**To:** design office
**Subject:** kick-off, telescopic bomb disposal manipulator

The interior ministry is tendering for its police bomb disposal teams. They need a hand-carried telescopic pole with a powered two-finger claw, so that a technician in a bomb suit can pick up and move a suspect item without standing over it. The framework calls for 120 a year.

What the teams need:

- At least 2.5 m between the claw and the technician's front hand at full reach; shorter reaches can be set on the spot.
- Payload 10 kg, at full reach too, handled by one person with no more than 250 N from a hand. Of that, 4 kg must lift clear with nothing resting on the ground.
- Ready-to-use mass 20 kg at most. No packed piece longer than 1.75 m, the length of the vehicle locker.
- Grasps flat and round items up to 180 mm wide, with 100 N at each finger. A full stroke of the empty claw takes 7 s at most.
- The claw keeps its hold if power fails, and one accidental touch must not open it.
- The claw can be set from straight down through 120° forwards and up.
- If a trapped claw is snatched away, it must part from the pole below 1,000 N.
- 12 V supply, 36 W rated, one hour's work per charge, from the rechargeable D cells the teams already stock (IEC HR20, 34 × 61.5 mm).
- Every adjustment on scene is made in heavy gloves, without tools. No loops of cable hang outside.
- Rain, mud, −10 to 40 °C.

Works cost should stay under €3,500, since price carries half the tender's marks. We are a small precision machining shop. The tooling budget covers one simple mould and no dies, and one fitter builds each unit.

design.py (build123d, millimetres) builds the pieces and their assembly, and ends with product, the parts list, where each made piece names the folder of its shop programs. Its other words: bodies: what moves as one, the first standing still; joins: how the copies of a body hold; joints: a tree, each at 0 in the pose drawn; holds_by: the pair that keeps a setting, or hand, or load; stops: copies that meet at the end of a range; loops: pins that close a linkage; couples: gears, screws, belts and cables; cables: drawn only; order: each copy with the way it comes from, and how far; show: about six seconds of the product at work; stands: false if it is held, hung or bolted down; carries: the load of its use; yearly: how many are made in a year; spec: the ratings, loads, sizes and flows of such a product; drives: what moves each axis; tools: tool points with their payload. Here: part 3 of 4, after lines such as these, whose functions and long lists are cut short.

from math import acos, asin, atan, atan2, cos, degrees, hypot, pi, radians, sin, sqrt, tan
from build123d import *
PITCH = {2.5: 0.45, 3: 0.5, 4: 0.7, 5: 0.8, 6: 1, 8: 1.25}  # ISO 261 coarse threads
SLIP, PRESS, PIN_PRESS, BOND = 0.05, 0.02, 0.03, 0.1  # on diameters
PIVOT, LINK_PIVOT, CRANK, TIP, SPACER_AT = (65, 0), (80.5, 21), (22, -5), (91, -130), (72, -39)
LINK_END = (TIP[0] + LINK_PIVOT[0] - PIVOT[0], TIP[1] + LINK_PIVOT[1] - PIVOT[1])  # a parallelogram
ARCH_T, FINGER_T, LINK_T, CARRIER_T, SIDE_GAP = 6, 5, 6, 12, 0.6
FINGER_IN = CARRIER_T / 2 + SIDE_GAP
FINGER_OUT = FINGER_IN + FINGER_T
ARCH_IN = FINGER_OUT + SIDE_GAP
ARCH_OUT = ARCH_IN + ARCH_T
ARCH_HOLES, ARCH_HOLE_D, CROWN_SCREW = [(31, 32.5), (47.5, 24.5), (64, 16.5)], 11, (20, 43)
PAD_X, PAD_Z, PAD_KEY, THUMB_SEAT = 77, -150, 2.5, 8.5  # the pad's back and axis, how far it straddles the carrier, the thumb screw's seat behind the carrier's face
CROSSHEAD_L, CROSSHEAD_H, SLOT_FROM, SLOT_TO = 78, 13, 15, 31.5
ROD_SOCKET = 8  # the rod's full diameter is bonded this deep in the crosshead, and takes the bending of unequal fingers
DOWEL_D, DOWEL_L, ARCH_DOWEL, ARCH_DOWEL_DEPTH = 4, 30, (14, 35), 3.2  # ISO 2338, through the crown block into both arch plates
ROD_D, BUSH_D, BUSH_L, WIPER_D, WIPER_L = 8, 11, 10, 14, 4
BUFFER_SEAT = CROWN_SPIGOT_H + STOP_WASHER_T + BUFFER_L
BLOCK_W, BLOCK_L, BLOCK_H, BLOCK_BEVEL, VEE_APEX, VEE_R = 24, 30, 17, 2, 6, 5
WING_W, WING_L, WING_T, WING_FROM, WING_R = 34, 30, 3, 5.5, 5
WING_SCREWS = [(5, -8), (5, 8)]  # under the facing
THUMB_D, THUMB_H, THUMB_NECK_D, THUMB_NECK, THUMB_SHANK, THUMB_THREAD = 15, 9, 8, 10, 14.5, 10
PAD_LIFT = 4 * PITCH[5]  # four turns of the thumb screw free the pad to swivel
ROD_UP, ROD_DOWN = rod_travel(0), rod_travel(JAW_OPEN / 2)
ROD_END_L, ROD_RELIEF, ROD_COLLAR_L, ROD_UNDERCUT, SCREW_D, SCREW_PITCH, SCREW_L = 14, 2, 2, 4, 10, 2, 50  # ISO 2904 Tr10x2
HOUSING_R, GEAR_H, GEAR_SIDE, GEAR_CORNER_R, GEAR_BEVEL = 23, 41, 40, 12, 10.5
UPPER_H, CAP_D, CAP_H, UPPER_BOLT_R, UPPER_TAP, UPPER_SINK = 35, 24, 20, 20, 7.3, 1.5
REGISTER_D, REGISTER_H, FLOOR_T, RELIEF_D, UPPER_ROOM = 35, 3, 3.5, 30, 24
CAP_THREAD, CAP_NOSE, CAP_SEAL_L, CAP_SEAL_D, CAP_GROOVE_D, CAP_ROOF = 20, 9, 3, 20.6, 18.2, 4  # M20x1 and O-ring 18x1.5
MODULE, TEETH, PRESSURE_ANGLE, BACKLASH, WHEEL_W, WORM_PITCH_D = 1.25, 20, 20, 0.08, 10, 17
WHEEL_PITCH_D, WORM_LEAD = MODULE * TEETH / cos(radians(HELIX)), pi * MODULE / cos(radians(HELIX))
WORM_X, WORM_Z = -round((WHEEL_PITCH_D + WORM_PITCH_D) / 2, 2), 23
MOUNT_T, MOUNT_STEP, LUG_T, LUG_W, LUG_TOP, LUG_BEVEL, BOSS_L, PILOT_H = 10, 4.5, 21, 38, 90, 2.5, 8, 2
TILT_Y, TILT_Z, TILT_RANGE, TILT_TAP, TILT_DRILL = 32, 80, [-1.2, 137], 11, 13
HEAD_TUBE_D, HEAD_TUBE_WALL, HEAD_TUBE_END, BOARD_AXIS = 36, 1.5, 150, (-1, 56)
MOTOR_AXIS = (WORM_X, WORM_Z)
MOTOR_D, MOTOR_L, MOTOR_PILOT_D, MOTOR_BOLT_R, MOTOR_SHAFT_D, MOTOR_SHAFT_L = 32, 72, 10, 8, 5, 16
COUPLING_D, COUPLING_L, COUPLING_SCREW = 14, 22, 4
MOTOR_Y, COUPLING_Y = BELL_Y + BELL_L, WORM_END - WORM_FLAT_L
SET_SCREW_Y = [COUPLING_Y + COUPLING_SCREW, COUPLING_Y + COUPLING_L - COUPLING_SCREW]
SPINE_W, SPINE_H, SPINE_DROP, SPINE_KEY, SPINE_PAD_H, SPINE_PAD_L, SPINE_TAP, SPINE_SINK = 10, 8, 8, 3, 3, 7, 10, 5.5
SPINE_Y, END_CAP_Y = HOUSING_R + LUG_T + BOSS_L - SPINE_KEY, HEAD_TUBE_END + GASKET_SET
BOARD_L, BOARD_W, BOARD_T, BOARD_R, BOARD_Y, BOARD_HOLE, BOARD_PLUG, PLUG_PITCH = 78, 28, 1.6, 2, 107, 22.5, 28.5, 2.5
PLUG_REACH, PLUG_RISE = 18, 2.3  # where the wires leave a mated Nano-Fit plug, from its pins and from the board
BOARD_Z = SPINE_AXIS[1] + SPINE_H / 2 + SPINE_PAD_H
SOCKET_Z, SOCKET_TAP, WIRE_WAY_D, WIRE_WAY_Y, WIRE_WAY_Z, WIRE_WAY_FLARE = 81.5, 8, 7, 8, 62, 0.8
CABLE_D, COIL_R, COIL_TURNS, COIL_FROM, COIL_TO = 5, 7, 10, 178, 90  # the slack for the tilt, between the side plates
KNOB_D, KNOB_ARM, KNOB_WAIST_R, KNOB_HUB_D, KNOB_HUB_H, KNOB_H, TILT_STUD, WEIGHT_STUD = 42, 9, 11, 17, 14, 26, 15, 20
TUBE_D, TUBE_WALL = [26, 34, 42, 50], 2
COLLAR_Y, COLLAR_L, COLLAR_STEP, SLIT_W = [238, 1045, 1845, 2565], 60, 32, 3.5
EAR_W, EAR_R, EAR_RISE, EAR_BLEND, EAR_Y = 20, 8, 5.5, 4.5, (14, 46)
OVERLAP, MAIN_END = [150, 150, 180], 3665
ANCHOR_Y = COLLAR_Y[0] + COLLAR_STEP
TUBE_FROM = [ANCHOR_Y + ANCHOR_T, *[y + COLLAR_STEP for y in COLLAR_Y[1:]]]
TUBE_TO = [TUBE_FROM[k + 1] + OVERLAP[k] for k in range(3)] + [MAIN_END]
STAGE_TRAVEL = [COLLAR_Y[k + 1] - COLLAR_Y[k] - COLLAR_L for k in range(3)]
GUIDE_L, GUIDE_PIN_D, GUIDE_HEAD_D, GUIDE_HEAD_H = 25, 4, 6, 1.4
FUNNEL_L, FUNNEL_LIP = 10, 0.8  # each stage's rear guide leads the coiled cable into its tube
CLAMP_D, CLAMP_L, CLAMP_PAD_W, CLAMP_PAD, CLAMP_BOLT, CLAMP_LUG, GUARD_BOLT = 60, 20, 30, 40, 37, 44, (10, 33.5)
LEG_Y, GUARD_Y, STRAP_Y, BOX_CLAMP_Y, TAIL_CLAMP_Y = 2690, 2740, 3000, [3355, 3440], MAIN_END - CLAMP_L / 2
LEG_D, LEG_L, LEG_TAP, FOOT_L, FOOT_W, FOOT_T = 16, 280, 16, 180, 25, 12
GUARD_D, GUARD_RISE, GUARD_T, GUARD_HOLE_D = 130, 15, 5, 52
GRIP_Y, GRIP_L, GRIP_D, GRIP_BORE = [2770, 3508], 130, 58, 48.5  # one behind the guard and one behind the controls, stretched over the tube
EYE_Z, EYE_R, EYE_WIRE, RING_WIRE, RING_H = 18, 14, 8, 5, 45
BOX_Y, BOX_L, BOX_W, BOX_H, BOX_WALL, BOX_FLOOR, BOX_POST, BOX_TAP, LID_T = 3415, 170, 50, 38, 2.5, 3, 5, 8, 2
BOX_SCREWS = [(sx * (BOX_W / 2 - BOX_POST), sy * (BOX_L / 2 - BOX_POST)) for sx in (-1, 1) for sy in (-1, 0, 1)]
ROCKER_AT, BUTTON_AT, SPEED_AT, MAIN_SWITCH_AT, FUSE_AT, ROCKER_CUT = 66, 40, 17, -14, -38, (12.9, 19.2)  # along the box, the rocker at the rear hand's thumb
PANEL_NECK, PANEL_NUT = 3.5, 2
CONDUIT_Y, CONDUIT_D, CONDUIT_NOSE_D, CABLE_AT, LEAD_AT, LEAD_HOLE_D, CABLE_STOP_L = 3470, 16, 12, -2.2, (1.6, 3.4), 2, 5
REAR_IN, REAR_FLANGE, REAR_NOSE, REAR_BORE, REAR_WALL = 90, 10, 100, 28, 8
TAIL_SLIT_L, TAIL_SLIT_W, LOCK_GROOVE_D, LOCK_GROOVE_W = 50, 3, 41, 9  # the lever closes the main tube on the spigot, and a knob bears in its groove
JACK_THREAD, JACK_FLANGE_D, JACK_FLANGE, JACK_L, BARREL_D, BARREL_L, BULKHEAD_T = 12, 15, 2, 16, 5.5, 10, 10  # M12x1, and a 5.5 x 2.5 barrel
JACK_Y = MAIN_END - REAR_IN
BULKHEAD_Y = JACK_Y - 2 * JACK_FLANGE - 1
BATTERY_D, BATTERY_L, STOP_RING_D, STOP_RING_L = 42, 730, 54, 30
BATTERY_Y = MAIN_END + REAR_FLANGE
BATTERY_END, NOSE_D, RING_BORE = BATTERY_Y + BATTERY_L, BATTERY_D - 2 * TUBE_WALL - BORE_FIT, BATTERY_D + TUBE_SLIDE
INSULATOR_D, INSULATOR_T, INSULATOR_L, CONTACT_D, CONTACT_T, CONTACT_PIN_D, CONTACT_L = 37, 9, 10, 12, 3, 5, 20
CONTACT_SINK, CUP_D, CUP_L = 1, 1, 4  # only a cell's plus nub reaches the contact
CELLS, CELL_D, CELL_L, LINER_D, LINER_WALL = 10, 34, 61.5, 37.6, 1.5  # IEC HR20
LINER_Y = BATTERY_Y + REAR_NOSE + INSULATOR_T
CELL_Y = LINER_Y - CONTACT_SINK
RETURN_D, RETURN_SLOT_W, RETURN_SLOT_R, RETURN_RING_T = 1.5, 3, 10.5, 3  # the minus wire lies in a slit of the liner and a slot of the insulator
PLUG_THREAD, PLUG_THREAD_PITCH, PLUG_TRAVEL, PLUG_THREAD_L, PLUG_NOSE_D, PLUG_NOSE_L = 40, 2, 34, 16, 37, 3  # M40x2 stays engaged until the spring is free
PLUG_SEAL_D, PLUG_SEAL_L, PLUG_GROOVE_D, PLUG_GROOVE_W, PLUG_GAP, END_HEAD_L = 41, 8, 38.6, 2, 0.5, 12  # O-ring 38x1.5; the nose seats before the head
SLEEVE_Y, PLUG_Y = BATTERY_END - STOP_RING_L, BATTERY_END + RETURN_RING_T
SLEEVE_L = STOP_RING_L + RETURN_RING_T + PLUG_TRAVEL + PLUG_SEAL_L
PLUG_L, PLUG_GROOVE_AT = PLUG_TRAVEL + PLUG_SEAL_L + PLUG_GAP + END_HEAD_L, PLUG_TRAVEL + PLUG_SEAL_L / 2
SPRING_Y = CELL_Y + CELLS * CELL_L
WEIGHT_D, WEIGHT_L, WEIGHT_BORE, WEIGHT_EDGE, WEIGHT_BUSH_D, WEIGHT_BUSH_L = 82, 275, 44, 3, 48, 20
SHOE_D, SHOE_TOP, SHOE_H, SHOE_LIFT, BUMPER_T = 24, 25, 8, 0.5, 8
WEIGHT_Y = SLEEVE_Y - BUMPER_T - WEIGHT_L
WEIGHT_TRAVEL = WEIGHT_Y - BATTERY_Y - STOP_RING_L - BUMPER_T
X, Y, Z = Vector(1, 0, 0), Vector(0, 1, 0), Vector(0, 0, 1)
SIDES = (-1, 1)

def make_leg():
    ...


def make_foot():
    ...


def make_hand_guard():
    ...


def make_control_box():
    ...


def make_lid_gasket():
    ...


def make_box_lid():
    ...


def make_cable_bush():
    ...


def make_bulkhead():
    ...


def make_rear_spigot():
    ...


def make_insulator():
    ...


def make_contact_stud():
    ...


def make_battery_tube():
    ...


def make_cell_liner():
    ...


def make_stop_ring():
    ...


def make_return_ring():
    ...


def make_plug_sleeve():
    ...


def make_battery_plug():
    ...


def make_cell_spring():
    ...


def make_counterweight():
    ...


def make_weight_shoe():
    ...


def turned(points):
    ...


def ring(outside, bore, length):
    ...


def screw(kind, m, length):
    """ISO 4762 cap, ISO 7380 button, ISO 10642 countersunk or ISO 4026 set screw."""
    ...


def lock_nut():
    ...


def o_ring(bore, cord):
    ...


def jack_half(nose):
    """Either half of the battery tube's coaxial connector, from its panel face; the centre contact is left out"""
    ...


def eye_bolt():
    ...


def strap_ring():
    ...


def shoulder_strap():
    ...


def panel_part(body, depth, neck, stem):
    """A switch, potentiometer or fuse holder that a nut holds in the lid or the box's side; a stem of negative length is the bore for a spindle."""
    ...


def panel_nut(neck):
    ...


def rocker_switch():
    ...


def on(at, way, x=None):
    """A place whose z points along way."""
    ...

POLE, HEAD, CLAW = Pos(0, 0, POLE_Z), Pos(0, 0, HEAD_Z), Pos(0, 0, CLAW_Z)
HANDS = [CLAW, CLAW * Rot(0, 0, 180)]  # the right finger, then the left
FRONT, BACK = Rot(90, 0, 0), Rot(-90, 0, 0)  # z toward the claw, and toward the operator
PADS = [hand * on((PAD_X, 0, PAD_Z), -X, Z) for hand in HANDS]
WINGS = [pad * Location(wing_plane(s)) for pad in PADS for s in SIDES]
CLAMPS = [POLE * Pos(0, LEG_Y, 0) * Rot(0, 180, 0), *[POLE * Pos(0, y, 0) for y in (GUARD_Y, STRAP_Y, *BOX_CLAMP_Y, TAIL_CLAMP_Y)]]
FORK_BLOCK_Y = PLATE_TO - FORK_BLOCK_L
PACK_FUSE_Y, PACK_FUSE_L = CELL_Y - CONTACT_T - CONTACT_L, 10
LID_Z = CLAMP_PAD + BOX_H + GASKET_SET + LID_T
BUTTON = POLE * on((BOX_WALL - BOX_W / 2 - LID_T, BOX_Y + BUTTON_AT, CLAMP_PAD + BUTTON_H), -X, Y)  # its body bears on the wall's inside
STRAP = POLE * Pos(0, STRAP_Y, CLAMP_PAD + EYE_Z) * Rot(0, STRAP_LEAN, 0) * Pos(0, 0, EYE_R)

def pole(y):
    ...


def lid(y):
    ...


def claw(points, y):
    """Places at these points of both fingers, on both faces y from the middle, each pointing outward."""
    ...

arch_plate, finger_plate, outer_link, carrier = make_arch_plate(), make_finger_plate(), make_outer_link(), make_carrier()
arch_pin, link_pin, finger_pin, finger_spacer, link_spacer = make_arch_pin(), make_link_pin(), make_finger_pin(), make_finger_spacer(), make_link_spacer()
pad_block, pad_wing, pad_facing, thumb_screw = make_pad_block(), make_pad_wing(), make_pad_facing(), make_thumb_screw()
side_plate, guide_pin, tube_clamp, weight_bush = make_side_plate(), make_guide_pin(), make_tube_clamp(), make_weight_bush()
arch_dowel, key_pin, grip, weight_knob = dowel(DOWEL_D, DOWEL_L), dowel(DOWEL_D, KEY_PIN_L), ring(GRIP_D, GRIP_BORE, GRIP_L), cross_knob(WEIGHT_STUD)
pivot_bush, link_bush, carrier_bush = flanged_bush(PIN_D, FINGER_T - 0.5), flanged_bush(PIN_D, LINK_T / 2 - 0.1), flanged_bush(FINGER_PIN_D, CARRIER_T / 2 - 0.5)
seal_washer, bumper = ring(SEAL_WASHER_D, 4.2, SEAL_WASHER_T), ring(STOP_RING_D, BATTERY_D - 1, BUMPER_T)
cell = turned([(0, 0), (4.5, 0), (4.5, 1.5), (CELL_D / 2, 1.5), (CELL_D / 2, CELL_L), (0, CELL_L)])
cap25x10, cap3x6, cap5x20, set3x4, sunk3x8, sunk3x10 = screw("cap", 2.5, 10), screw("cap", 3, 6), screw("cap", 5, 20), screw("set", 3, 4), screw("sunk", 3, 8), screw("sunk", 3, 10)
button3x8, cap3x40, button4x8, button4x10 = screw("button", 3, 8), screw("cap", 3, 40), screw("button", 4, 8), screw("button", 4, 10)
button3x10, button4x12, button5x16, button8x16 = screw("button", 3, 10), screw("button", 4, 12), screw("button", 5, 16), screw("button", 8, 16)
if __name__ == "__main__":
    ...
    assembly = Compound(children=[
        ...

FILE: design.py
        CLAW * on((0, 0, CRANK[1] - CROSSHEAD_H / 2), -Z, X) * lock_nut(),  # Rod nut-1
        *[hand * Pos(0, -ARCH_IN, 0) * FRONT * arch_plate for hand in HANDS],  # Arch plate
        *[CLAW * Pos(s * ARCH_DOWEL[0], DOWEL_L / 2, ARCH_DOWEL[1]) * FRONT * arch_dowel for s in SIDES],  # Arch dowel
        *[hand * on((s * CROWN_SCREW[0], -ARCH_OUT, CROWN_SCREW[1]), -Y) * button5x16 for hand in HANDS for s in SIDES],  # Arch screw
        *[hand * Pos(x, ARCH_OUT, z) * FRONT * arch_pin for hand in HANDS for x, z in (PIVOT, LINK_PIVOT)],  # Arch pin
        *[hand * Pos(PIVOT[0], y, PIVOT[1]) * FRONT * finger_plate for hand in HANDS for y in (-FINGER_IN, FINGER_OUT)],  # Finger plate
        *[place * pivot_bush for place in claw([PIVOT], FINGER_OUT)],  # Pivot bush
        *[hand * Pos(SPACER_AT[0], FINGER_IN, SPACER_AT[1]) * FRONT * finger_spacer for hand in HANDS],  # Finger spacer
        *[place * button4x10 for place in claw([SPACER_AT], FINGER_OUT)],  # Spacer screw
        *[hand * Pos(x, FINGER_OUT, z) * FRONT * finger_pin for hand in HANDS for x, z in (CRANK, TIP)],  # Finger pin
        *[place * button4x8 for place in claw([CRANK, TIP], FINGER_OUT)],  # Pin screw
        *[hand * Pos(LINK_PIVOT[0], LINK_T / 2, LINK_PIVOT[1]) * FRONT * outer_link for hand in HANDS],  # Outer link
        *[place * link_bush for place in claw([LINK_PIVOT, LINK_END], LINK_T / 2)],  # Link bush
        *[place * link_spacer for place in claw([LINK_PIVOT], LINK_T / 2 + SIDE_GAP)],  # Link spacer
        *[hand * Pos(TIP[0], 0, TIP[1]) * FRONT * carrier for hand in HANDS],  # Carrier
        *[place * carrier_bush for place in claw([TIP], CARRIER_T / 2)],  # Carrier bush
        *[hand * Pos(LINK_END[0], CARRIER_T / 2, LINK_END[1]) * FRONT * link_pin for hand in HANDS],  # Link pin
        *[pad * pad_block for pad in PADS],  # Pad block
        *[wing * pad_wing for wing in WINGS],  # Pad wing
        *[wing * Pos(x, y, WING_T) * sunk3x8 for wing in WINGS for x, y in WING_SCREWS],  # Wing screw
        *[wing * Pos(0, 0, WING_T) * pad_facing for wing in WINGS],  # Pad facing
        *[pad * on((0, 0, PAD_KEY - THUMB_SEAT), -Z) * thumb_screw for pad in PADS],  # Thumb screw
        *[place * tube_clamp for place in CLAMPS],  # Tube clamp
        *[place * on((-EAR_W / 2, 0, -CLAMP_BOLT), -X) * cap5x20 for place in CLAMPS[:-1]],  # Clamp screw
        CLAMPS[-1] * Pos(0, 0, LOCK_GROOVE_D / 2 + WEIGHT_STUD) * weight_knob,  # Lock knob-1
        POLE * Pos(0, LEG_Y, 12 - CLAMP_PAD) * turned([(0, -25), (4, -25), (4, 0), (0, 0)]),  # Leg stud-1
        POLE * Pos(0, LEG_Y, -CLAMP_PAD - LEG_L) * make_leg(),  # Leg-1
        POLE * Pos(0, LEG_Y, -CLAMP_PAD - LEG_L - FOOT_T) * make_foot(),  # Foot-1
        POLE * on((0, LEG_Y, -CLAMP_PAD - LEG_L - FOOT_T), -Z) * screw("sunk", 8, 25),  # Foot screw-1
        POLE * Pos(0, GUARD_Y - CLAMP_L / 2, 0) * FRONT * make_hand_guard(),  # Hand guard-1
        *[POLE * on((s * GUARD_BOLT[0], GUARD_Y - CLAMP_L / 2 - GUARD_T, GUARD_BOLT[1]), -Y) * button4x12 for s in SIDES],  # Guard screw
        POLE * Pos(0, STRAP_Y, CLAMP_PAD) * eye_bolt(),  # Eye bolt-1
        STRAP * strap_ring(),  # Strap ring-1
        STRAP * Pos(0, 0, RING_H) * shoulder_strap(),  # Shoulder strap-1
        *[pole(y) * grip for y in GRIP_Y],  # Grip
        POLE * Pos(0, CONDUIT_Y, TUBE_D[3] / 2) * make_cable_bush(),  # Cable bush-1
        POLE * Pos(0, CONDUIT_Y + CABLE_AT, CLAMP_PAD + BOX_FLOOR) * ring(8, CABLE_D, CABLE_STOP_L),  # Cable stop-1
        POLE * Pos(0, BOX_Y, CLAMP_PAD) * make_control_box(),  # Control box-1

        *[POLE * Pos(0, y, CLAMP_PAD + BOX_FLOOR) * button8x16 for y in BOX_CLAMP_Y],  # Box screw
        POLE * Pos(0, BOX_Y, CLAMP_PAD + BOX_H) * make_lid_gasket(),  # Lid gasket-1
        POLE * Pos(0, BOX_Y, LID_Z - LID_T) * make_box_lid(),  # Box lid-1
        *[POLE * Pos(x, BOX_Y + y, LID_Z) * button3x10 for x, y in BOX_SCREWS],  # Lid screw
        lid(ROCKER_AT) * rocker_switch(),  # Claw rocker-1
        BUTTON * panel_part((9.5, 9.5), 12, 7, (4, 8)),  # Release button-1
        lid(SPEED_AT) * panel_part((16, 16), 12, 7, (6 + SLIP, -12)),  # Speed control-1
        lid(SPEED_AT) * turned([(0, -11.9), (3, -11.9), (3, 15), (0, 15)]),  # Speed spindle-1
        lid(SPEED_AT) * Pos(0, 0, 4) * turned([(2.96, 0), (9, 0), (8, 14), (0, 14), (0, 11), (2.96, 11)]),  # Speed knob-1
        lid(MAIN_SWITCH_AT) * panel_part((13, 12), 12, 6, (3, 14.5)),  # Main switch-1
        lid(FUSE_AT) * panel_part((14, 14), 18, 12, (11, 8)),  # Fuse holder-1
        *[place * panel_nut(7) for place in (BUTTON * Pos(0, 0, BOX_WALL - LID_T), lid(SPEED_AT))],  # Control nut
        lid(MAIN_SWITCH_AT) * panel_nut(6),  # Switch nut-1
        lid(FUSE_AT) * panel_nut(12),  # Holder nut-1
        pole(BULKHEAD_Y - BULKHEAD_T) * make_bulkhead(),  # Bulkhead-1
        pole(BULKHEAD_Y) * jack_half([(BARREL_D / 2, JACK_FLANGE), (BARREL_D / 2, JACK_FLANGE + BARREL_L), (0, JACK_FLANGE + BARREL_L)]),  # Power plug-1
        POLE * Pos(0, JACK_Y, 0) * FRONT * jack_half([(BARREL_D / 2 + 1, JACK_FLANGE), (BARREL_D / 2 + BOND, JACK_FLANGE - 1), (BARREL_D / 2 + BOND, JACK_FLANGE - BARREL_L), (0, JACK_FLANGE - BARREL_L)]),  # Power socket-1
        pole(MAIN_END) * make_rear_spigot(),  # Rear spigot-1
        *[POLE * on((0, BATTERY_Y + STOP_RING_L / 2, s * STOP_RING_D / 2), Z * s) * button5x16 for s in SIDES],  # Spigot screw
        pole(BATTERY_Y + REAR_NOSE) * make_insulator(),  # Insulator-1
        pole(CELL_Y - CONTACT_T) * make_contact_stud(),  # Contact stud-1
        pole(PACK_FUSE_Y) * turned([(0, -PACK_FUSE_L), (1.8, -PACK_FUSE_L), (1.8, 0), (0.45, 0), (0.45, CUP_L - 0.5), (0, CUP_L - 0.5)]),  # Pack fuse-1
        pole(BATTERY_Y) * make_battery_tube(),  # Battery tube-1
        pole(LINER_Y) * make_cell_liner(),  # Cell liner-1
        pole(BATTERY_Y) * make_stop_ring(),  # Stop ring-1
        pole(BATTERY_END) * make_return_ring(),  # Return ring-1
        pole(SLEEVE_Y) * make_plug_sleeve(),  # Plug sleeve-1
        *[pole(CELL_Y + k * CELL_L) * cell for k in range(CELLS)],  # Cell
        pole(SPRING_Y) * make_cell_spring(),  # Cell spring-1
        pole(PLUG_Y) * make_battery_plug(),  # Battery plug-1
        pole(PLUG_Y + PLUG_GROOVE_AT) * o_ring(38, 1.5),  # Plug seal-1
        pole(WEIGHT_Y) * make_counterweight(),  # Counterweight-1
        *[pole(y) * weight_bush for y in (WEIGHT_Y, WEIGHT_Y + WEIGHT_L - WEIGHT_BUSH_L)],  # Weight bush
        *[pole(y) * bumper for y in (BATTERY_Y + STOP_RING_L, WEIGHT_Y + WEIGHT_L)],  # Weight buffer
        POLE * Pos(0, WEIGHT_Y + WEIGHT_L / 2, 0) * make_weight_shoe(),  # Weight shoe-1
        POLE * Pos(0, WEIGHT_Y + WEIGHT_L / 2, SHOE_TOP + WEIGHT_STUD) * weight_knob,  # Weight knob-1
    ])


# ---- The product
AL, HARD_AL, STAINLESS, ACETAL = "aluminium 6061-T6", "aluminium 7075-T6", "stainless steel 303", "acetal (POM)"
BLACK, GOLD, GREY, MATT = "#26272b anodised aluminium", "#dcb462 anodised aluminium", "#8d8f94 anodised aluminium", "#47484d paint"


def made(name, material, finish, **more):
    return {name: {"folder": name.lower().replace(" ", "_"), "material": material, "finish": finish, **more}}


def bought(name, what, material=None, finish=None, grams=None, **more):
    return {name: {key: value for key, value in {"bought": what, "material": material, "finish": finish, "grams": grams, **more}.items() if value is not None}}


def thread(male, d, pitch, start, end):
    return {"male": male, "d": d, "pitch": pitch, "from": list(start), "to": list(end)}


def panel_thread(m):
    return [thread(True, m, 0.75, (0, 0, -LID_T), (0, 0, PANEL_NECK))]


def of(name, *numbers):
    return [f"{name}-{n}" for n in numbers]


def put(copies, way=None, travel=0, **more):
    step = {"put": [copies] if isinstance(copies, str) else copies, **more}
    return {**step, "from": list(way), "travel": travel} if way is not None else step


def aside(name, steps, way, travel, **more):
    """A group that is built aside, then put in."""
    return [{"group": name, "steps": steps}, put("@" + name, way, travel, **more)]


def spot(place, x=0, y=0, z=0):
    return [round(v, 3) for v in (place * Pos(x, y, z)).position]


def lead(d, colour, *runs):
    """A wire or cable through runs of (body, place, points)."""
    points = [(body, Vector(*spot(place, *p))) for body, place, run in runs for p in run]
    ways = [(points[min(k + 1, len(points) - 1)][1] - p).normalized() + (p - points[max(k - 1, 0)][1]).normalized() if 0 < k < len(points) - 1
            else points[k or 1][1] - points[(k or 1) - 1][1] for k, (_, p) in enumerate(points)]
    return {"d": d, "finish": colour, "through": [[body, list(p), [round(v, 3) for v in way.normalized()]] for (body, p), way in zip(points, ways)]}


def finger_bodies(k, side):
    a, b = 2 * k + 1, 2 * k + 2
    four = range(4 * k + 1, 4 * k + 5)
    return {f"{side} finger": of("Finger plate", a, b) + of("Pivot bush", a, b) + of("Finger spacer", k + 1) + of("Spacer screw", a, b) + of("Finger pin", a, b) + of("Pin screw", *four),
            f"{side} link": of("Outer link", k + 1) + of("Link bush", *four),
            f"{side} carrier": of("Carrier", k + 1) + of("Carrier bush", a, b) + of("Link pin", k + 1),
            f"{side} pad": of("Pad block", k + 1) + of("Pad wing", a, b) + of("Wing screw", *four) + of("Pad facing", a, b),
            f"{side} screw": of("Thumb screw", k + 1)}


def finger_joins(k):
    joins = []
    for s in (1, 2):
        n = 2 * k + s
        joins += [[f"Pivot bush-{n}", f"Finger plate-{n}", "press"], [f"Carrier bush-{n}", f"Carrier-{k + 1}", "press"], [f"Pad facing-{n}", f"Pad wing-{n}", "glue"],
                  [f"Arch pin-{n}", f"Arch plate-{2 - k}", "press"]]
    return joins + [[bush, f"Outer link-{k + 1}", "press"] for bush in of("Link bush", *range(4 * k + 1, 4 * k + 5))] + [[f"Link pin-{k + 1}", f"Carrier-{k + 1}", "press"]]


PAD_TURNS = 360 * PAD_LIFT / PITCH[5]


def both(joint, value):
    return {f"{side} {joint}": value for _, side in FINGERS}


def finger_joints(k, side):
    at = lambda point: spot(HANDS[k], point[0], 0, point[1])
    axis = [0, 2 * k - 1, 0]
    return [{"name": f"{side} finger", "type": "hinge", "on": "head", "moves": f"{side} finger", "at": at(PIVOT), "axis": axis},
            {"name": f"{side} link", "type": "hinge", "on": "head", "moves": f"{side} link", "at": at(LINK_PIVOT), "axis": axis},
            {"name": f"{side} carrier", "type": "hinge", "on": f"{side} finger", "moves": f"{side} carrier", "at": at(TIP), "axis": axis},
            {"name": f"{side} pad", "type": "turn-slide", "on": f"{side} carrier", "moves": f"{side} pad", "at": at((PAD_X, PAD_Z)), "axis": [2 * k - 1, 0, 0],
             "range": {"slide": [0, PAD_LIFT], "turn": [-180, 180]}, "after": {f"{side} screw": PAD_TURNS, f"{side} pad.slide": PAD_LIFT}, "holds_by": [f"Pad block-{k + 1}", f"Carrier-{k + 1}"]},
            {"name": f"{side} screw", "type": "screw", "on": f"{side} pad", "moves": f"{side} screw", "at": at((PAD_X, PAD_Z)), "axis": [1 - 2 * k, 0, 0], "pitch": PITCH[5],
             "range": [0, 360 * (THUMB_SHANK - THUMB_SEAT) / PITCH[5]], "comes_out": True, "holds_by": [f"Thumb screw-{k + 1}", f"Carrier-{k + 1}"]}]


def finger_loops(k, side):
    at = lambda point: spot(HANDS[k], point[0], 0, point[1])
    return [{"between": ["rod", f"{side} finger"], "type": "slot", "along": [1, 0, 0], "at": at(CRANK), "axis": [0, 1, 0]},
            {"between": [f"{side} link", f"{side} carrier"], "at": at(LINK_END), "axis": [0, 1, 0]}]


def finger_steps(k, side):
    out, back, a, b, n = X * (1 - 2 * k), Y * (1 - 2 * k), 2 * k + 1, 2 * k + 2, 4 * k
    wings = []
    for w in (a, b):
        normal = Plane(WINGS[w - 1]).z_dir
        wings += [put(f"Pad wing-{w}", normal, 3), put(of("Wing screw", 2 * w - 1, 2 * w), normal, 9)]
    return [*aside(f"{side} finger", [
                put(f"Finger plate-{b}"), put(f"Pivot bush-{b}", back, 8), put(f"Finger spacer-{k + 1}", -back, 10), put(f"Spacer screw-{b}", back, 12),
                put(f"Finger pin-{b}", -back, 10), put(f"Pin screw-{n + 4}", back, 10),
                *aside(f"{side} carrier", [put(f"Carrier-{k + 1}"), put(f"Carrier bush-{a}", -back, 8), put(f"Carrier bush-{b}", back, 8)], -back, 25),
                put(f"Finger plate-{a}", -back, 10), put(f"Pivot bush-{a}", -back, 8), put([f"Spacer screw-{a}", f"Pin screw-{n + 3}"], -back, 12)], -Z, 40),
            put(f"Arch pin-{a}", -back, 40), put(f"Finger pin-{a}", -back, 26), put(f"Pin screw-{n + 1}", -back, 10), put(f"Pin screw-{n + 2}", back, 10),
            *aside(f"{side} link", [put(f"Outer link-{k + 1}"), put(of("Link bush", n + 1, n + 3), -back, 6), put(of("Link bush", n + 2, n + 4), back, 6)], out, 40),
            put(f"Link pin-{k + 1}", -back, 20), put(of("Link spacer", a, b), out, 25), put(f"Arch pin-{b}", -back, 40),
            *aside(f"{side} pad", [put(f"Pad block-{k + 1}"), *wings, *[put(f"Pad facing-{w}", -out, 25) for w in (a, b)]], -out, 10),
            put(f"Thumb screw-{k + 1}", out, 20)]


STAGES = [("Front", "Tip", "first stage"), ("Middle", "Front", "second stage"), ("Rear", "Middle", "third stage"), ("Main", "Main", "main tube")]  # tube, its collar, body


def stage_body(k):
    name, band, _ = STAGES[k]
    return [f"{name} tube-1", f"{band} collar-1", f"Clamp lever-{k + 1}", f"Collar screw-{k + 1}", f"{name} guide-1", f"{name} funnel-1", *of("Guide pin", *range(4 * k + 1, 4 * k + 5))]


def stage_steps(k):
    name, n = STAGES[k][0], 4 * k
    return [*aside(f"{name.lower()} tube", [put(f"{name} tube-1"), put(f"{name} guide-1", Y, OVERLAP[k] + 5), put(f"{name} funnel-1", Y, GUIDE_L + 5),
                                            put(of("Guide pin", n + 1, n + 3), -X, 8), put(of("Guide pin", n + 2, n + 4), X, 8)], -Y, OVERLAP[k] + FUNNEL_L + 10),
            put(f"{STAGES[k + 1][1]} collar-1", -Y, STAGE_TRAVEL[k] + 2 * COLLAR_L), put(f"Collar screw-{k + 2}", -X, 25), put(f"Clamp lever-{k + 2}", -X, 25)]


def plug_wire(end, pin):
    """Where a wire leaves a plug at that end of the board, and the pin that it reaches."""
    x, top = BOARD_AXIS[0] + pin * PLUG_PITCH, BOARD_Z + BOARD_T
    return [(x, BOARD_Y + end * (BOARD_PLUG + PLUG_REACH), top + PLUG_RISE), (x, BOARD_Y + end * (BOARD_PLUG + 4), top + PLUG_RISE), (x, BOARD_Y + end * BOARD_PLUG, top + 0.5)]


def socket_wire(d, colour, x, shift, pin):
    """From the head's socket down through the mount to the board's plug."""
    y, top, low = HOUSING_R + WIRE_WAY_Y + shift, SOCKET_Z - shift, WIRE_WAY_Z + shift
    return lead(d, colour, ("head", HEAD, [(x, HOUSING_R + LUG_T - 6, top), (x, y + 4.5, top), (x, y, top - 4.5), (x, y, low + 4.5), (x, y + 4.5, low), (x, SPINE_Y + SPINE_KEY - 1, low),
                                           *plug_wire(-1, pin)]))


def motor_wire(colour, s):
    """From the board's plug through the end cap's channel to a tag of the motor."""
    (bx, bz), (mx, mz), y = BOARD_AXIS, MOTOR_AXIS, END_CAP_Y + 5.5 + 0.8 * s
    return lead(1.4, colour, ("head", HEAD, [*plug_wire(1, s / 2)[::-1], (bx - 4 + s, y, bz), (bx - 8.5, y, bz - 12),
                                             (mx + 5, y, mz + 8), (mx + 5 * s, HEAD_TUBE_END - 1, mz + 1), (mx + 10 * s, MOTOR_Y + MOTOR_L + 5, mz)]))


TAG_Z = LID_Z - 19  # the switches' solder tags
CORES_AT = (11, BOX_Y + SPEED_AT - 7, TAG_Z)  # where the coiled cable's sheath ends


def box_wire(d, colour, start, end, x):
    a, b = BOX_Y + start, BOX_Y + end
    return lead(d, colour, ("main tube", POLE, [(0, a, TAG_Z), (x, (a + b) / 2, TAG_Z - 7), (0, b, TAG_Z)]))


def battery_wire(colour, s, end):
    """From the power plug forward through the main tube, up through the cable bush and round the coiled cable."""
    x, y, floor = s * LEAD_AT[0], CONDUIT_Y + LEAD_AT[1], CLAMP_PAD + BOX_FLOOR
    return lead(1.8, colour, ("main tube", POLE, [(x, BULKHEAD_Y - JACK_L, 0), (x, y + 35, 0), (x, y + 12, 6), *[(x, y, z) for z in (18, 23, floor, floor + 2)],
                                                  (s * 6, y - 1, floor + 8), (s * 9, y - 9, floor + 9), (s * 9, BOX_Y + SPEED_AT - 12, floor + 8), *end]))


def return_wire():
    """From the return ring along the liner's slit and through the insulator to the power socket."""
    outer, inner, seat = (LINER_D - LINER_WALL) / 2, REAR_BORE / 2 - RETURN_D, BATTERY_Y + REAR_NOSE
    return lead(RETURN_D, "black plastic", ("main tube", POLE, [(outer, BATTERY_END, 0), (outer, BATTERY_END - 10, 0), (outer, LINER_Y + 10, 0), (outer, LINER_Y + 1, 0), (inner, seat - 1, 0),
                                                                (inner, seat - 2 * INSULATOR_L, 0), (2, JACK_Y + JACK_L + 20, 0), (2, JACK_Y + JACK_L, 0)]))


def pole_cable():
    """From the box down through the bush, along the pole, through gland and spigot, and in a coil to the head's plug."""
    y, top, inside, bend, steps = CONDUIT_Y + CABLE_AT, CLAMP_PAD + BOX_FLOOR + CABLE_STOP_L, TUBE_D[3] / 2 - TUBE_WALL, 3 * CABLE_D, 4 * COIL_TURNS
    coil = [(COIL_R * sin(k * pi / 2), COIL_FROM + (COIL_TO - COIL_FROM) * k / steps, COIL_R + 0.5 - COIL_R * cos(k * pi / 2)) for k in range(1, steps)]
    return lead(CABLE_D, "black rubber",
                ("main tube", POLE, [CORES_AT, (11, y - 25, top + bend), (7, y - 14, top + bend), (2, y - 4, top + 11), *[(0, y, z) for z in (top + 1, top - 4, inside + 4, inside)],
                                     (0, y - 4.5, inside - 11), (0, y - 16, inside - 16), (0, y - 60, 0), (0, y - 80, 0)]),
                ("first stage", POLE, [(0, TUBE_TO[0], 0), (0, ANCHOR_Y, 0), (0, FORK_BLOCK_Y, 0), (0, COIL_FROM + 2, 0), *coil]),
                ("head", HEAD, [(0, COIL_TO - 2, SOCKET_Z), (0, HOUSING_R + LUG_T + 30, SOCKET_Z)]))


FINGERS = list(enumerate(("right", "left")))
MOTOR = "DC motor 32 x 72, 12 V 3 A 36 W drawn, 3800 rpm idle, 0.09 N m at 3 A, winding 1.2 ohm, with suppression capacitors"
SLING = "nylon shoulder strap 38 mm, with a sewn-in link on a swivel eye bolt M8"
POTENTIOMETER = "sealed panel potentiometer 1 k, 0.5 W, 16 mm, IP67, with a knurled spindle"
TILT_LOCK = "pair of hardened toothed locking discs 20, 60 teeth, two drive pins each"
NUT_BEARING_NAME = "angular contact ball bearing 7002, 15x32x9"

product = {
    "name": "Telescopic bomb disposal manipulator",
    "yearly": 120,
    "pieces": {
        **made("Main tube", HARD_AL, GREY), **made("Rear tube", HARD_AL, GREY), **made("Middle tube", HARD_AL, GREY), **made("Front tube", HARD_AL, GREY),
        **made("Main collar", AL, GOLD), **made("Middle collar", AL, BLACK), **made("Front collar", AL, BLACK), **made("Tip collar", AL, BLACK),
        **made("Front guide", ACETAL, "black plastic"), **made("Middle guide", ACETAL, "black plastic"), **made("Rear guide", ACETAL, "black plastic"), **made("Guide pin", STAINLESS, "stainless steel"),
        **made("Front funnel", ACETAL, "black plastic"), **made("Middle funnel", ACETAL, "black plastic"), **made("Rear funnel", ACETAL, "black plastic"),
        **made("Fork spigot", AL, MATT), **made("Fork block", AL, MATT), **made("Side plate", AL, MATT),
        **made("Cable anchor", AL, "aluminium"),
        **made("Gear housing", AL, BLACK),
        **made("Upper housing", AL, BLACK, threads=[thread(False, CAP_THREAD, 1, (0, 0, UPPER_H - CAP_SEAL_L), (0, 0, UPPER_ROOM))]),
        **made("Top cap", AL, BLACK, threads=[thread(True, CAP_THREAD, 1, (0, 0, -CAP_SEAL_L), (0, 0, -CAP_NOSE))]),
        **made("Worm wheel", "phosphor bronze", "bronze"),
        **made("Worm", "alloy steel 42CrMo4", "steel"), **made("Tube mount", AL, BLACK), **made("Motor bell", AL, "aluminium"),
        **made("Motor tube", AL, MATT), **made("Board tube", AL, MATT), **made("Tube yoke", AL, MATT), **made("End cap", AL, MATT),
        **made("Cap gasket", "foam", "black rubber"), **made("Board carrier", AL, "aluminium"), **made("Driver board", "FR4", "green plastic"),
        **made("Crown block", AL, BLACK),
        **made("Push rod", STAINLESS, "stainless steel", threads=[thread(True, 6, 1, (0, 0, -ROD_RELIEF), (0, 0, -ROD_END_L))]),
        **made("Crosshead", HARD_AL, BLACK, threads=[thread(False, 6, 1, (0, CROSSHEAD_H / 2 - ROD_SOCKET, 0), (0, -CROSSHEAD_H / 2, 0))]),
        **made("Arch plate", AL, BLACK), **made("Finger plate", HARD_AL, GOLD), **made("Outer link", HARD_AL, GOLD), **made("Carrier", HARD_AL, BLACK),
        **made("Arch pin", STAINLESS, "stainless steel"), **made("Link pin", STAINLESS, "stainless steel"), **made("Finger pin", STAINLESS, "stainless steel"),
        **made("Finger spacer", AL, GOLD), **made("Link spacer", AL, BLACK),
        **made("Pad block", HARD_AL, BLACK, threads=[thread(False, 5, PITCH[5], (0, 0, PAD_KEY), (0, 0, VEE_APEX + 2))]),
        **made("Pad wing", AL, "aluminium"), **made("Pad facing", "rubber NBR", "black rubber"),
        **made("Thumb screw", STAINLESS, "stainless steel", threads=[thread(True, 5, PITCH[5], (0, 0, THUMB_THREAD - THUMB_SHANK), (0, 0, -THUMB_SHANK))]),
        **made("Tube clamp", AL, BLACK), **made("Leg", AL, BLACK), **made("Foot", AL, BLACK), **made("Hand guard", "PC", "clear"),
        **made("Control box", AL, BLACK), **made("Box lid", "aluminium 5052-H32", BLACK), **made("Lid gasket", "foam", "black rubber"),
        **made("Cable bush", "PVC", "black plastic"), **made("Bulkhead", "PVC", "grey plastic"), **made("Rear spigot", AL, GREY),
        **made("Insulator", "PVC", "grey plastic"), **made("Contact stud", "brass C360", "nickel"), **made("Battery tube", HARD_AL, GREY), **made("Cell liner", "PVC", "grey plastic"),
        **made("Stop ring", AL, GREY), **made("Cell spring", "spring steel", "nickel"), **made("Return ring", "brass C360", "nickel"),
        **made("Plug sleeve", AL, GREY, threads=[thread(False, PLUG_THREAD, PLUG_THREAD_PITCH, (0, 0, SLEEVE_L - PLUG_SEAL_L), (0, 0, SLEEVE_L - PLUG_SEAL_L - PLUG_TRAVEL))]),
        **made("Battery plug", AL, "nickel", threads=[thread(True, PLUG_THREAD, PLUG_THREAD_PITCH, (0, 0, PLUG_NOSE_L), (0, 0, PLUG_NOSE_L + PLUG_THREAD_L))]),
        **made("Counterweight", "mild steel S235", MATT), **made("Weight bush", "phosphor bronze", "bronze"), **made("Weight shoe", "brass C360", "brass"),
        **{name: {"bought": what, "finish": "stainless steel"} for name, what in {
            "Housing screw": "ISO4762 M3x40", "Mount screw": "ISO4762 M5x20", "Corner screw": "ISO4762 M3x12", "Bell screw": "ISO4762 M2.5x10", "Motor screw": "ISO4762 M3x6",
            "Set screw": "ISO4026 M3x4", "Tube screw": "ISO7380 M4x8", "End cap screw": "ISO7380 M4x12", "Carrier screw": "ISO4762 M4x30", "Board screw": "ISO7380 M3x8",
            "Crown screw": "ISO10642 M3x10", "Rod nut": "ISO7040 M6", "Arch screw": "ISO7380 M5x16", "Spacer screw": "ISO7380 M4x10", "Pin screw": "ISO7380 M4x8",
            "Wing screw": "ISO10642 M3x8", "Leg stud": "ROD M8x25", "Foot screw": "ISO10642 M8x25", "Guard screw": "ISO7380 M4x12", "Box screw": "ISO7380 M8x16",
            "Lid screw": "ISO7380 M3x10", "Spigot screw": "ISO7380 M5x16", "Stop washer": "ISO7089 M8", "Arch dowel": "ISO2338 4x30", "Key pin": "ISO2338 4x10"}.items()},
        # A bought part of several materials, such as a plastic knob on a steel stud, is listed by one of them
        **bought("Collar screw", "ISO4762 M5x20", finish="blackened steel"), **bought("Clamp screw", "ISO4762 M5x20", finish="blackened steel"),
        **bought("Keeper screw", "ISO4026 M5x8", finish="blackened steel"), **bought("Shear pin", "brass shear pin 2x10, 880 N in single shear", "brass C360", "brass", 0.3),
        **bought("Worm bearing inner", "BEARING 686"), **bought("Worm bearing outer", "BEARING 686"), **bought("Worm shim", "bearing shim ring 10.5x13x0.3", "steel", "steel", 0.1),
        **bought("Nut bearing inner", NUT_BEARING_NAME, "bearing steel 100Cr6", "steel", 9), **bought("Nut bearing outer", NUT_BEARING_NAME, "bearing steel 100Cr6", "steel", 21),
        **bought("Cap seal", "ORING 18x1.5"), **bought("Tube seal", "ORING 31x1"), **bought("Plug seal", "ORING 38x1.5"), **bought("Cable gland", "GLAND M12"),
        **bought("Motor", MOTOR, "steel", "zinc steel", 305, threads=[thread(False, 3, PITCH[3], (0, s * MOTOR_BOLT_R, 0), (0, s * MOTOR_BOLT_R, 5)) for s in SIDES]),
        **bought("Motor shaft", MOTOR, "steel", "steel", 13),
        **bought("Coupling", "elastomer jaw coupling 14 x 22, bores 5 and 6", "aluminium", "aluminium", 7,
                 threads=[thread(False, 3, PITCH[3], (COUPLING_D / 2, 0, y - COUPLING_Y), (2.5, 0, y - COUPLING_Y)) for y in SET_SCREW_Y]),
        **bought("Rod bush", "sintered bronze bush 8x11x10", "sintered bronze", "bronze", 3), **bought("Rod wiper", "polyurethane rod wiper 8x14x4", "TPU", "black rubber", 0.5),
        **bought("Stop buffer", "polyurethane buffer ring 8.5x16x4, 92 Shore A", "TPU", "orange rubber", 0.7), **bought("Cap buffer", "polyurethane buffer pad 11x3", "TPU", "orange rubber", 0.3),
        **bought("Pivot bush", "flanged polymer plain bush 5x6x5", "PA6-GF30", "dark grey plastic", 0.1), **bought("Link bush", "flanged polymer plain bush 5x6x3.5", "PA6-GF30", "dark grey plastic", 0.1),
        **bought("Carrier bush", "flanged polymer plain bush 6x7x6", "PA6-GF30", "dark grey plastic", 0.15),
        **bought("Tilt knob", "cross knob 42 with steel stud M8x15", "steel", "#35363a plastic", 24, threads=[thread(True, 8, PITCH[8], (0, 0, 0), (0, 0, -TILT_STUD))]),
        **{key: value for name in ("Weight knob", "Lock knob")
           for key, value in bought(name, "cross knob 42 with steel stud M8x20", "steel", "#35363a plastic", 26, threads=[thread(True, 8, PITCH[8], (0, 0, 0), (0, 0, -WEIGHT_STUD))]).items()},
        **bought("Head disc", TILT_LOCK, "steel", "blackened steel", 2.4), **bought("Fork disc", TILT_LOCK, "steel", "blackened steel", 2.4),
        **bought("Bearing shim", "shim ring DIN 988 25x35x0.3", "steel", "steel", 1.1), **bought("Sealing washer", "aluminium washer DIN 7603 A 4x8x1", "aluminium", "aluminium", 0.1),
        **bought("Weight buffer", "rubber buffer ring 41x54x8", "rubber EPDM", "black rubber", 9),
        **bought("Cable stop", "crimped cable stop sleeve 5x8x5", "aluminium", "aluminium", 0.4), **bought("Pack fuse", "axial lead fuse 3.6x10, 7 A", "copper", "white plastic", 0.5),
        **{key: value for name, half in (("Power plug", "plug, floating"), ("Power socket", "socket"))
           for key, value in bought(name, f"coaxial DC panel {half}, 5.5x2.5, gold-plated contacts, 10 A", "brass", "nickel", 8, threads=[thread(True, JACK_THREAD, 1, (0, 0, 0), (0, 0, 4 - JACK_L))]).items()},
        **bought("Clamp lever", "adjustable clamping lever 40 with steel screw M5x20", "steel", "#35363a plastic", 18, threads=[thread(True, 5, PITCH[5], (0, 0, 0), (0, 0, -EAR_W))]),
        **bought("Head socket", "M8 panel connector, 4 pins, keyed, 4 A, for 0.5 mm2", "brass", "nickel", 5, threads=[thread(True, 8, 1, (0, 0, 0), (0, 0, -6))]),
        **bought("Head plug", "M8 snap-in cable plug, 4 pins, keyed, 4 A, for 0.5 mm2", "PA6", "black plastic", 5), **bought("Sealing plug", "ribbed blanking cap for a 7 mm hole", "TPE", "black rubber", 0.2),
        **bought("Eye bolt", SLING, "steel", "blackened steel", 50, threads=[thread(True, 8, PITCH[8], (0, 0, 0), (0, 0, -13))]),
        **bought("Strap ring", SLING, "steel", "blackened steel", 26),
        **bought("Shoulder strap", SLING, "fabric", "black fabric", 90), **bought("Grip", "rubber foam grip sleeve 48.5x58x130", "foam", "black rubber", 26),
        **bought("Claw rocker", "sealed snap-in rocker switch (on)-off-(on), spring centred, 12 V 6 A, IP67 with its panel seal", "PA6", "black plastic", 4),
        **bought("Release button", "sealed push button switch, momentary, 12 V 1 A, IP67 with its panel seal", "PA6", "red plastic", 3, threads=panel_thread(7)),
        **bought("Main switch", "sealed toggle switch on-off, two poles, 12 V 6 A, IP67 with its panel seal", "steel", "nickel", 5, threads=panel_thread(6)),
        **{key: value for name, m in (("Control nut", 7), ("Switch nut", 6), ("Holder nut", 12))
           for key, value in bought(name, f"panel nut M{m}x0.75", "brass", "nickel", threads=[thread(False, m, 0.75, (0, 0, 0), (0, 0, PANEL_NUT))]).items()},
        **bought("Speed control", POTENTIOMETER, "steel", "zinc steel", 7, threads=panel_thread(7)), **bought("Speed spindle", POTENTIOMETER, "aluminium", "aluminium", 2),
        **bought("Speed knob", "push-on control knob 18 mm", "ABS", "black plastic", 3),
        **bought("Fuse holder", "sealed panel fuse holder 5x20, IP67, with quick 4 A fuse", "PBT-GF30", "black plastic", 7, threads=panel_thread(12)),
        **bought("Cell", "rechargeable NiMH D cell HR20, 1.2 V, 8 Ah, 10 milliohm", "steel", "nickel", 155),
    },
    "bodies": {
        "main tube": ["Main tube-1"],
        "weight": ["Counterweight-1", *of("Weight bush", 1, 2), "Weight shoe-1", "Weight knob-1"],
        "speed knob": ["Speed spindle-1", "Speed knob-1"],
        "third stage": stage_body(2),
        "second stage": stage_body(1),
        "first stage": [*stage_body(0), "Fork spigot-1", "Keeper screw-1", "Fork block-1", "Shear pin-1", *of("Key pin", 1, 2), *of("Side plate", 1, 2), *of("Fork disc", 1, 2), "Cable anchor-1", "Cable gland-1"],
        "head": [*[f"{name}-1" for name in (
            "Gear housing", "Upper housing", "Top cap", "Cap seal", "Tube mount", "Corner screw", "Motor bell", "Motor", "Motor tube", "Board tube", "Tube screw", "Tube yoke", "Cap gasket", "End cap",
            "End cap screw", "Board carrier", "Carrier screw", "Driver board", "Head socket", "Head plug", "Sealing plug", "Crown block", "Rod bush", "Rod wiper", "Bearing shim",
            "Worm shim", "Stop buffer", "Stop washer", "Cap buffer")],
            *[copy for name in ("Tilt knob", "Head disc", "Arch dowel", "Nut bearing outer", "Worm bearing outer", "Mount screw", "Motor screw", "Tube seal", "Board screw", "Arch plate") for copy in of(name, 1, 2)],
            *[copy for name in ("Housing screw", "Crown screw", "Arch screw", "Arch pin", "Link spacer") for copy in of(name, 1, 2, 3, 4)], *of("Bell screw", 1, 2, 3), *of("Sealing washer", 1, 2, 3)],
        "worm": ["Worm-1", *of("Worm bearing inner", 1, 2), "Coupling-1", *of("Set screw", 1, 2), "Motor shaft-1"],
        "nut": ["Worm wheel-1", *of("Nut bearing inner", 1, 2)],
        "rod": ["Push rod-1", "Crosshead-1", "Rod nut-1"],
        **finger_bodies(*FINGERS[0]), **finger_bodies(*FINGERS[1]),
    },
    "joins": [
        *[[f"{band} collar-1", f"{name} tube-1", "clamp"] for name, band, _ in STAGES],
        ["Tip collar-1", "Fork spigot-1", "clamp"],  # eased, the lever lets the fork be turned level
        *[[pin, "Fork block-1", "press"] for pin in of("Key pin", 1, 2)],
        ["Shear pin-1", "Fork block-1", "glue"],  # with threadlocker; when it shears, the fork slides off its spigot and the plug leaves the head
        *[[f"Head disc-{n}", "Tube mount-1", "glue"] for n in (1, 2)], *[[f"Fork disc-{n}", f"Side plate-{n}", "glue"] for n in (1, 2)],  # their pins carry the torque
        *[[f"Guide pin-{4 * k + n}", f"{STAGES[k][0]} tube-1", "press"] for k in range(3) for n in (1, 2, 3, 4)],
        *[[plate, "Fork block-1", "weld"] for plate in of("Side plate", 1, 2)],  # TIG, dressed flush
        *[[f"Nut bearing inner-{n}", "Worm wheel-1", "press"] for n in (1, 2)], *[[f"Worm bearing inner-{n}", "Worm-1", "press"] for n in (1, 2)],
        ["Rod bush-1", "Crown block-1", "press"], ["Rod wiper-1", "Crown block-1", "press"], ["Cap buffer-1", "Top cap-1", "press"],
        *[[pin, "Crown block-1", "press"] for pin in of("Arch dowel", 1, 2)], ["Push rod-1", "Crosshead-1", "glue"],  # retaining compound in the socket
        ["Sealing plug-1", "Tube mount-1", "press"], ["Motor tube-1", "Tube yoke-1", "glue"], ["Board tube-1", "Tube yoke-1", "glue"],
        ["Head plug-1", "Head socket-1", "press"],  # it snaps over a bead that isn't drawn
        *finger_joins(0), *finger_joins(1),
        *[[clamp, "Main tube-1", "clamp"] for clamp in of("Tube clamp", 1, 2, 3, 4, 5, 6)], *[[grip, "Main tube-1", "press"] for grip in of("Grip", 1, 2)],
        ["Rear spigot-1", "Main tube-1", "clamp"], ["Bulkhead-1", "Main tube-1", "glue"], ["Rear spigot-1", "Battery tube-1", "glue"], ["Pack fuse-1", "Contact stud-1", "solder"],
        ["Strap ring-1", "Eye bolt-1", "linked"], ["Cable bush-1", "Control box-1", "glue"], ["Claw rocker-1", "Box lid-1", "snap"], ["Speed knob-1", "Speed spindle-1", "press"],
        ["Insulator-1", "Rear spigot-1", "glue"], ["Contact stud-1", "Insulator-1", "glue"], ["Cell liner-1", "Battery tube-1", "glue"],
        ["Cell spring-1", "Battery plug-1", "press"],  # its last coil is opened and twisted in
        *[[bumper, "Battery tube-1", "press"] for bumper in of("Weight buffer", 1, 2)],
        *[[stop, "Battery tube-1", "glue"] for stop in ("Stop ring-1", "Plug sleeve-1")], *[[bush, "Counterweight-1", "press"] for bush in of("Weight bush", 1, 2)],
    ],

    "joints": [
        {"name": "counterweight", "type": "slide", "on": "main tube", "moves": "weight", "at": spot(POLE, 0, WEIGHT_Y + WEIGHT_L / 2), "axis": [0, -1, 0], "range": [0, WEIGHT_TRAVEL],
         "holds_by": ["Weight shoe-1", "Battery tube-1"]},
        {"name": "speed knob", "type": "hinge", "on": "main tube", "moves": "speed knob", "at": spot(lid(SPEED_AT)), "axis": [0, 0, 1], "range": [-150, 150],
         "holds_by": ["Speed spindle-1", "Speed control-1"]},
        *[{"name": STAGES[k][2], "type": "slide", "on": STAGES[k + 1][2], "moves": STAGES[k][2], "at": spot(POLE, 0, TUBE_FROM[k + 1]), "axis": [0, 1, 0], "range": [0, STAGE_TRAVEL[k]],
           "holds_by": [f"{STAGES[k + 1][1]} collar-1", f"{STAGES[k][0]} tube-1"]} for k in (2, 1, 0)],
        {"name": "tilt", "type": "hinge", "on": "first stage", "moves": "head", "at": spot(POLE, 0, TILT_Y), "axis": [-1, 0, 0], "range": TILT_RANGE,
         "holds_by": ["Head disc-1", "Fork disc-1"]},  # both knobs press a pair of discs into mesh; it is set in steps of 6 degrees
        {"name": "claw", "type": "slide", "on": "head", "moves": "rod", "at": spot(HEAD, 0, 0, -BUFFER_SEAT - BUSH_L / 2), "axis": [0, 0, 1], "range": [ROD_DOWN, ROD_UP]},
        {"name": "nut", "type": "hinge", "on": "head", "moves": "nut", "at": spot(HEAD, 0, 0, WORM_Z), "axis": [0, 0, 1]},
        {"name": "worm", "type": "hinge", "on": "head", "moves": "worm", "at": spot(HEAD, WORM_X, 0, WORM_Z), "axis": [0, 1, 0]},
        *finger_joints(*FINGERS[0]), *finger_joints(*FINGERS[1]),
    ],
    "loops": [*finger_loops(*FINGERS[0]), *finger_loops(*FINGERS[1])],
    # The motor turns the worm, the worm the nut, and the nut moves the rod; the couples run the other way, from the driven joint
    "couples": [{"follows": "nut", "drive": "claw", "ratio": -360 / SCREW_PITCH, "between": ["Worm wheel-1", "Push rod-1"]},
                {"follows": "worm", "drive": "nut", "ratio": TEETH, "between": ["Worm-1", "Worm wheel-1"]}],
    "stops": [
        {"joint": "counterweight", "at": 0, "between": ["Counterweight-1", "Weight buffer-2"]}, {"joint": "counterweight", "at": WEIGHT_TRAVEL, "between": ["Counterweight-1", "Weight buffer-1"]},
        *[{"joint": STAGES[k][2], "at": 0, "between": [f"{STAGES[k][0]} guide-1", f"{STAGES[k + 1][1]} collar-1"]} for k in range(3)],
        *[{"joint": STAGES[k][2], "at": STAGE_TRAVEL[k], "between": [f"{STAGES[k][1]} collar-1", f"{STAGES[k + 1][1]} collar-1"]} for k in range(3)],
        {"joint": "tilt", "at": TILT_RANGE[0], "between": ["End cap-1", "Side plate-1"]}, {"joint": "tilt", "at": TILT_RANGE[1], "between": ["Upper housing-1", "Side plate-1"]},
        {"joint": "claw", "at": ROD_DOWN, "between": ["Push rod-1", "Stop washer-1"]}, {"joint": "claw", "at": ROD_UP, "between": ["Pad facing-2", "Pad facing-4"]},
        *[{"joint": f"{side} pad.slide", "at": at, "between": [f"{name}-{k + 1}", f"Carrier-{k + 1}"]} for k, side in FINGERS for at, name in ((0, "Pad block"), (PAD_LIFT, "Thumb screw"))],
    ],
    # Greased, the worm gives 40% and the Tr10x2 screw 34% or more: 0.09 N m x 20 makes 760 N. 3400 rpm with an empty claw / 20 x 2 mm gives 5.7 mm/s. Worm and screw lock themselves.
    "drives": [{"joint": "claw", "by": ["Motor-1", "Motor shaft-1"], "rated": 760, "peak": 880, "speed": 5.7}],
    # About the strap, the open pole is 35 N m tail-heavy with the weight back and 5 N m with it forward; the rear grip lies 573 behind the strap.
    # A rear hand's 200 N then lift 5 kg at the full 3 m, 7.5 kg at 2.25 m, and the rated 10 kg at 1.8 m; at 3 m, 10 kg are levered over the leg, with 199 N, or 230 N when the claw points forwards.
    # Closed, with the weight forward, the centre of mass lies between strap and rear grip, and 10 kg balance it.
    "tools": [{"on": "Pad block-1", "at": spot(CLAW, 0, 0, PAD_Z), "payload_kg": 10}],  # midway between the pads
    # 12 V rail: ten NiMH D cells, 3.6 A at most. Cells, spring and cable have 0.7 ohm, so the board keeps 8 V at 3.5 A from a spent pack of 10.5 V,
    #   and the motor would stall at 5.2 A: both current limits are reached. A short at the head draws 15 A or more, and blows the 4 A fuse.
    #   Plus: contact stud, 7 A pack fuse, power socket and plug (10 A), 4 A fuse, main switch (the stop: it cuts the drive), coiled cable, head plug (4 A), board plug (6 A).
    #   Minus: spring, battery plug, return ring, return wire, power socket and plug, the main switch's second pole, coiled cable. No current passes through a tube.
    # 5 V rail: the board's regulator, 20 mA, for the microcontroller.
    # Motor: the board's H bridge, cut off by its shunt at 3 A closing and 3.5 A opening, by two leads of 0.5 mm2 through the end cap. No brake and no encoder.
    #   Those limits and the speed are the work of the microcontroller, whose firmware is left out
    # The coiled cable has two cores of 0.5 mm2 and two of 0.14; the stop in the box and the gland in the front tube take its pull.
    # Inputs, each on a core of its own into 1.5 k: close (rocker) and open (rocker and release button in series). Both are fed from plus through the speed control,
    #   whose 7 to 12 V set the speed. Under 5 V, or with both live, the motor stands, so a leak or a short to minus gives no command.
    "cables": [
        lead(1.8, "red plastic", ("main tube", POLE, [(0, PACK_FUSE_Y - PACK_FUSE_L, 0), (-1, JACK_Y + JACK_L, 0)])), return_wire(),
        battery_wire("red plastic", 1, [(5, BOX_Y + FUSE_AT + 14, TAG_Z - 11), (0, BOX_Y + FUSE_AT + 3, LID_Z - 25)]),
        battery_wire("black plastic", -1, [(-5, BOX_Y + MAIN_SWITCH_AT + 9, TAG_Z - 6), (0, BOX_Y + MAIN_SWITCH_AT + 1, TAG_Z)]),
        lead(1.8, "red plastic", ("main tube", POLE, [(0, BOX_Y + FUSE_AT - 3, LID_Z - 25), (0, BOX_Y + FUSE_AT + 10, TAG_Z - 12), (0, BOX_Y + MAIN_SWITCH_AT - 4, TAG_Z)])),
        box_wire(1.2, "red plastic", MAIN_SWITCH_AT - 1, SPEED_AT - 3, -2), box_wire(1.2, "grey plastic", SPEED_AT + 3, ROCKER_AT, -7),        lead(1.2, "blue plastic", ("main tube", POLE, [(0, BOX_Y + ROCKER_AT - 3, TAG_Z), (-3.5, BOX_Y + BUTTON_AT + 11, TAG_Z - 2)]), ("main tube", BUTTON, [(2, 0, -19)])),
        *[lead(d, colour, ("main tube", POLE, [(0, BOX_Y + y, TAG_Z), (6, BOX_Y + (y + SPEED_AT) / 2 - 6, TAG_Z - 6), CORES_AT]))
          for d, colour, y in ((1.4, "red plastic", MAIN_SWITCH_AT - 1), (1.4, "black plastic", MAIN_SWITCH_AT + 4), (1, "white plastic", ROCKER_AT + 3))],
        lead(1, "blue plastic", ("main tube", BUTTON, [(-2, 0, -19)]), ("main tube", POLE, [(4, BOX_Y + SPEED_AT + 7, TAG_Z - 6), CORES_AT])),
        pole_cable(),  # in the pole it has 150 turns, 19 across and 750 long when closed, which the funnels lead into the front tube; drawn straight there
        socket_wire(1.4, "red plastic", 1.6, -0.8, 1.5), socket_wire(1.4, "black plastic", 0, -0.8, 0.5), socket_wire(1, "white plastic", -0.5, 1, -0.5), socket_wire(1, "blue plastic", -1.7, 1, -1.5),
        motor_wire("red plastic", 1), motor_wire("black plastic", -1),
    ],
    "order": [
        put("Main tube-1"),
        *[put(copy, Y, MAIN_END - y + 2 * CLAMP_L) for copy, y in (("Tube clamp-3", STRAP_Y), *zip(of("Tube clamp", 4, 5), BOX_CLAMP_Y), ("Grip-2", GRIP_Y[1]), ("Tube clamp-6", TAIL_CLAMP_Y))],
        put("Grip-1", -Y, 320), *aside("guard", [put("Tube clamp-2"), put("Hand guard-1", -Y, 10), put(of("Guard screw", 1, 2), -Y, 15)], -Y, 170), put("Tube clamp-1", -Y, 120),
        put("Clamp screw-1", X, 25), put(of("Clamp screw", 2, 3, 4, 5), -X, 25),
        *stage_steps(2), *stage_steps(1), *stage_steps(0),
        *aside("anchor", [put("Cable anchor-1"), put("Cable gland-1", Y, 12)], -Y, 35), put("Tip collar-1", -Y, 35), put("Collar screw-1", -X, 25),
        *aside("fork", [put("Fork block-1"), put("Side plate-1", -X, 10), put("Side plate-2", X, 10), put("Key pin-1", -Z, 12), put("Key pin-2", Z, 12),
                        put("Fork spigot-1", Y, 25), put("Shear pin-1", Z, 12), put("Fork disc-1", X, 5), put("Fork disc-2", -X, 5)], -Y, 40),
        put("Keeper screw-1", X, 10), put("Clamp lever-1", -X, 25),
        *aside("head", [
            put("Crown block-1"), put(of("Arch dowel", 1, 2), Y, 30), put("Rod bush-1", Z, 25), put("Stop buffer-1", Z, 10), put("Stop washer-1", Z, 5), put("Rod wiper-1", -Z, 8),
            put("Gear housing-1", Z, 10), put(of("Crown screw", 1, 2, 3, 4), Z, 55),
            *aside("screw", [put("Worm wheel-1"), put(["Nut bearing inner-1", "Nut bearing outer-1"], -Z, 12), put(["Nut bearing inner-2", "Nut bearing outer-2"], Z, 25), put("Push rod-1", -Z, 75, lead=SCREW_PITCH, at=spot(HEAD))], Z, 125),
            *aside("worm", [put("Worm-1"), put(["Worm bearing inner-1", "Worm bearing outer-1"], -Y, 8), put(["Worm bearing inner-2", "Worm bearing outer-2"], Y, 30)], Y, 50,
                   lead=WORM_LEAD, at=spot(HEAD, WORM_X, 0, WORM_Z)),
            put("Bearing shim-1", Z, 45), put("Upper housing-1", Z, 40), put(of("Housing screw", 1, 2, 3, 4), Z, 45),
            *aside("cap", [put("Top cap-1"), put("Cap buffer-1", -Z, 30), put("Cap seal-1", -Z, 12)], Z, 15),
            *aside("mount", [
                put("Tube mount-1"), put("Worm shim-1", -Y, 8), put("Tube seal-2", Y, 10), put("Head socket-1", Y, 10), put("Sealing plug-1", Z, 6), put("Head disc-1", -X, 5), put("Head disc-2", X, 5),
                *aside("motor", [put(["Motor-1", "Motor shaft-1"]), put("Motor bell-1", -Y, 20), put(of("Motor screw", 1, 2), -Y, 35), put("Coupling-1", -Y, 30), put("Set screw-2", X, 18),
                                 put("Tube seal-1", -Y, 8)], Y, 10),
                put(of("Bell screw", 1, 2, 3), -Y, 18),
                *aside("board", [put("Board carrier-1"), put("Driver board-1", Z, 5), put(of("Board screw", 1, 2), Z, 10)], Y, 8),
                put("Sealing washer-3", -Y, 8), put("Carrier screw-1", -Y, 35)], Y, 30),
            put([*of("Mount screw", 1, 2), "Corner screw-1"], Y, 25), put("Set screw-1", X, 18),
            *aside("tubes", [put("Tube yoke-1"), put(["Motor tube-1", "Board tube-1"], -Y, 20)], Y, 130), put("Sealing washer-1", -Z, 3), put("Tube screw-1", -Z, 10),
            put("Cap gasket-1", Y, 15), put("End cap-1", Y, 15), put("Sealing washer-2", Y, 3), put("End cap screw-1", Y, 15),
            put("Crosshead-1", -Z, 25), put("Rod nut-1", -Z, 12), put("Arch plate-1", -Y, 10), put("Arch plate-2", Y, 10), put(of("Arch screw", 1, 2), -Y, 20), put(of("Arch screw", 3, 4), Y, 20),
            *finger_steps(*FINGERS[0]), *finger_steps(*FINGERS[1])], -Z, 60),
        put("Tilt knob-1", -X, 25), put("Tilt knob-2", X, 25), put("Head plug-1", Y, 12),
        put("Leg stud-1", -Z, 15), put("Leg-1", -Z, 18), put("Foot-1", -Z, 5), put("Foot screw-1", -Z, 28),
        put(["Eye bolt-1", "Strap ring-1", "Shoulder strap-1"], Z, 16),
        *aside("bulkhead", [put("Bulkhead-1"), put("Power plug-1", Y, 18)], Y, 115),
        put("Cable bush-1", Z, 6), put("Control box-1", Z, 8), put(of("Box screw", 1, 2), Z, 55), put("Cable stop-1", Z, 40),
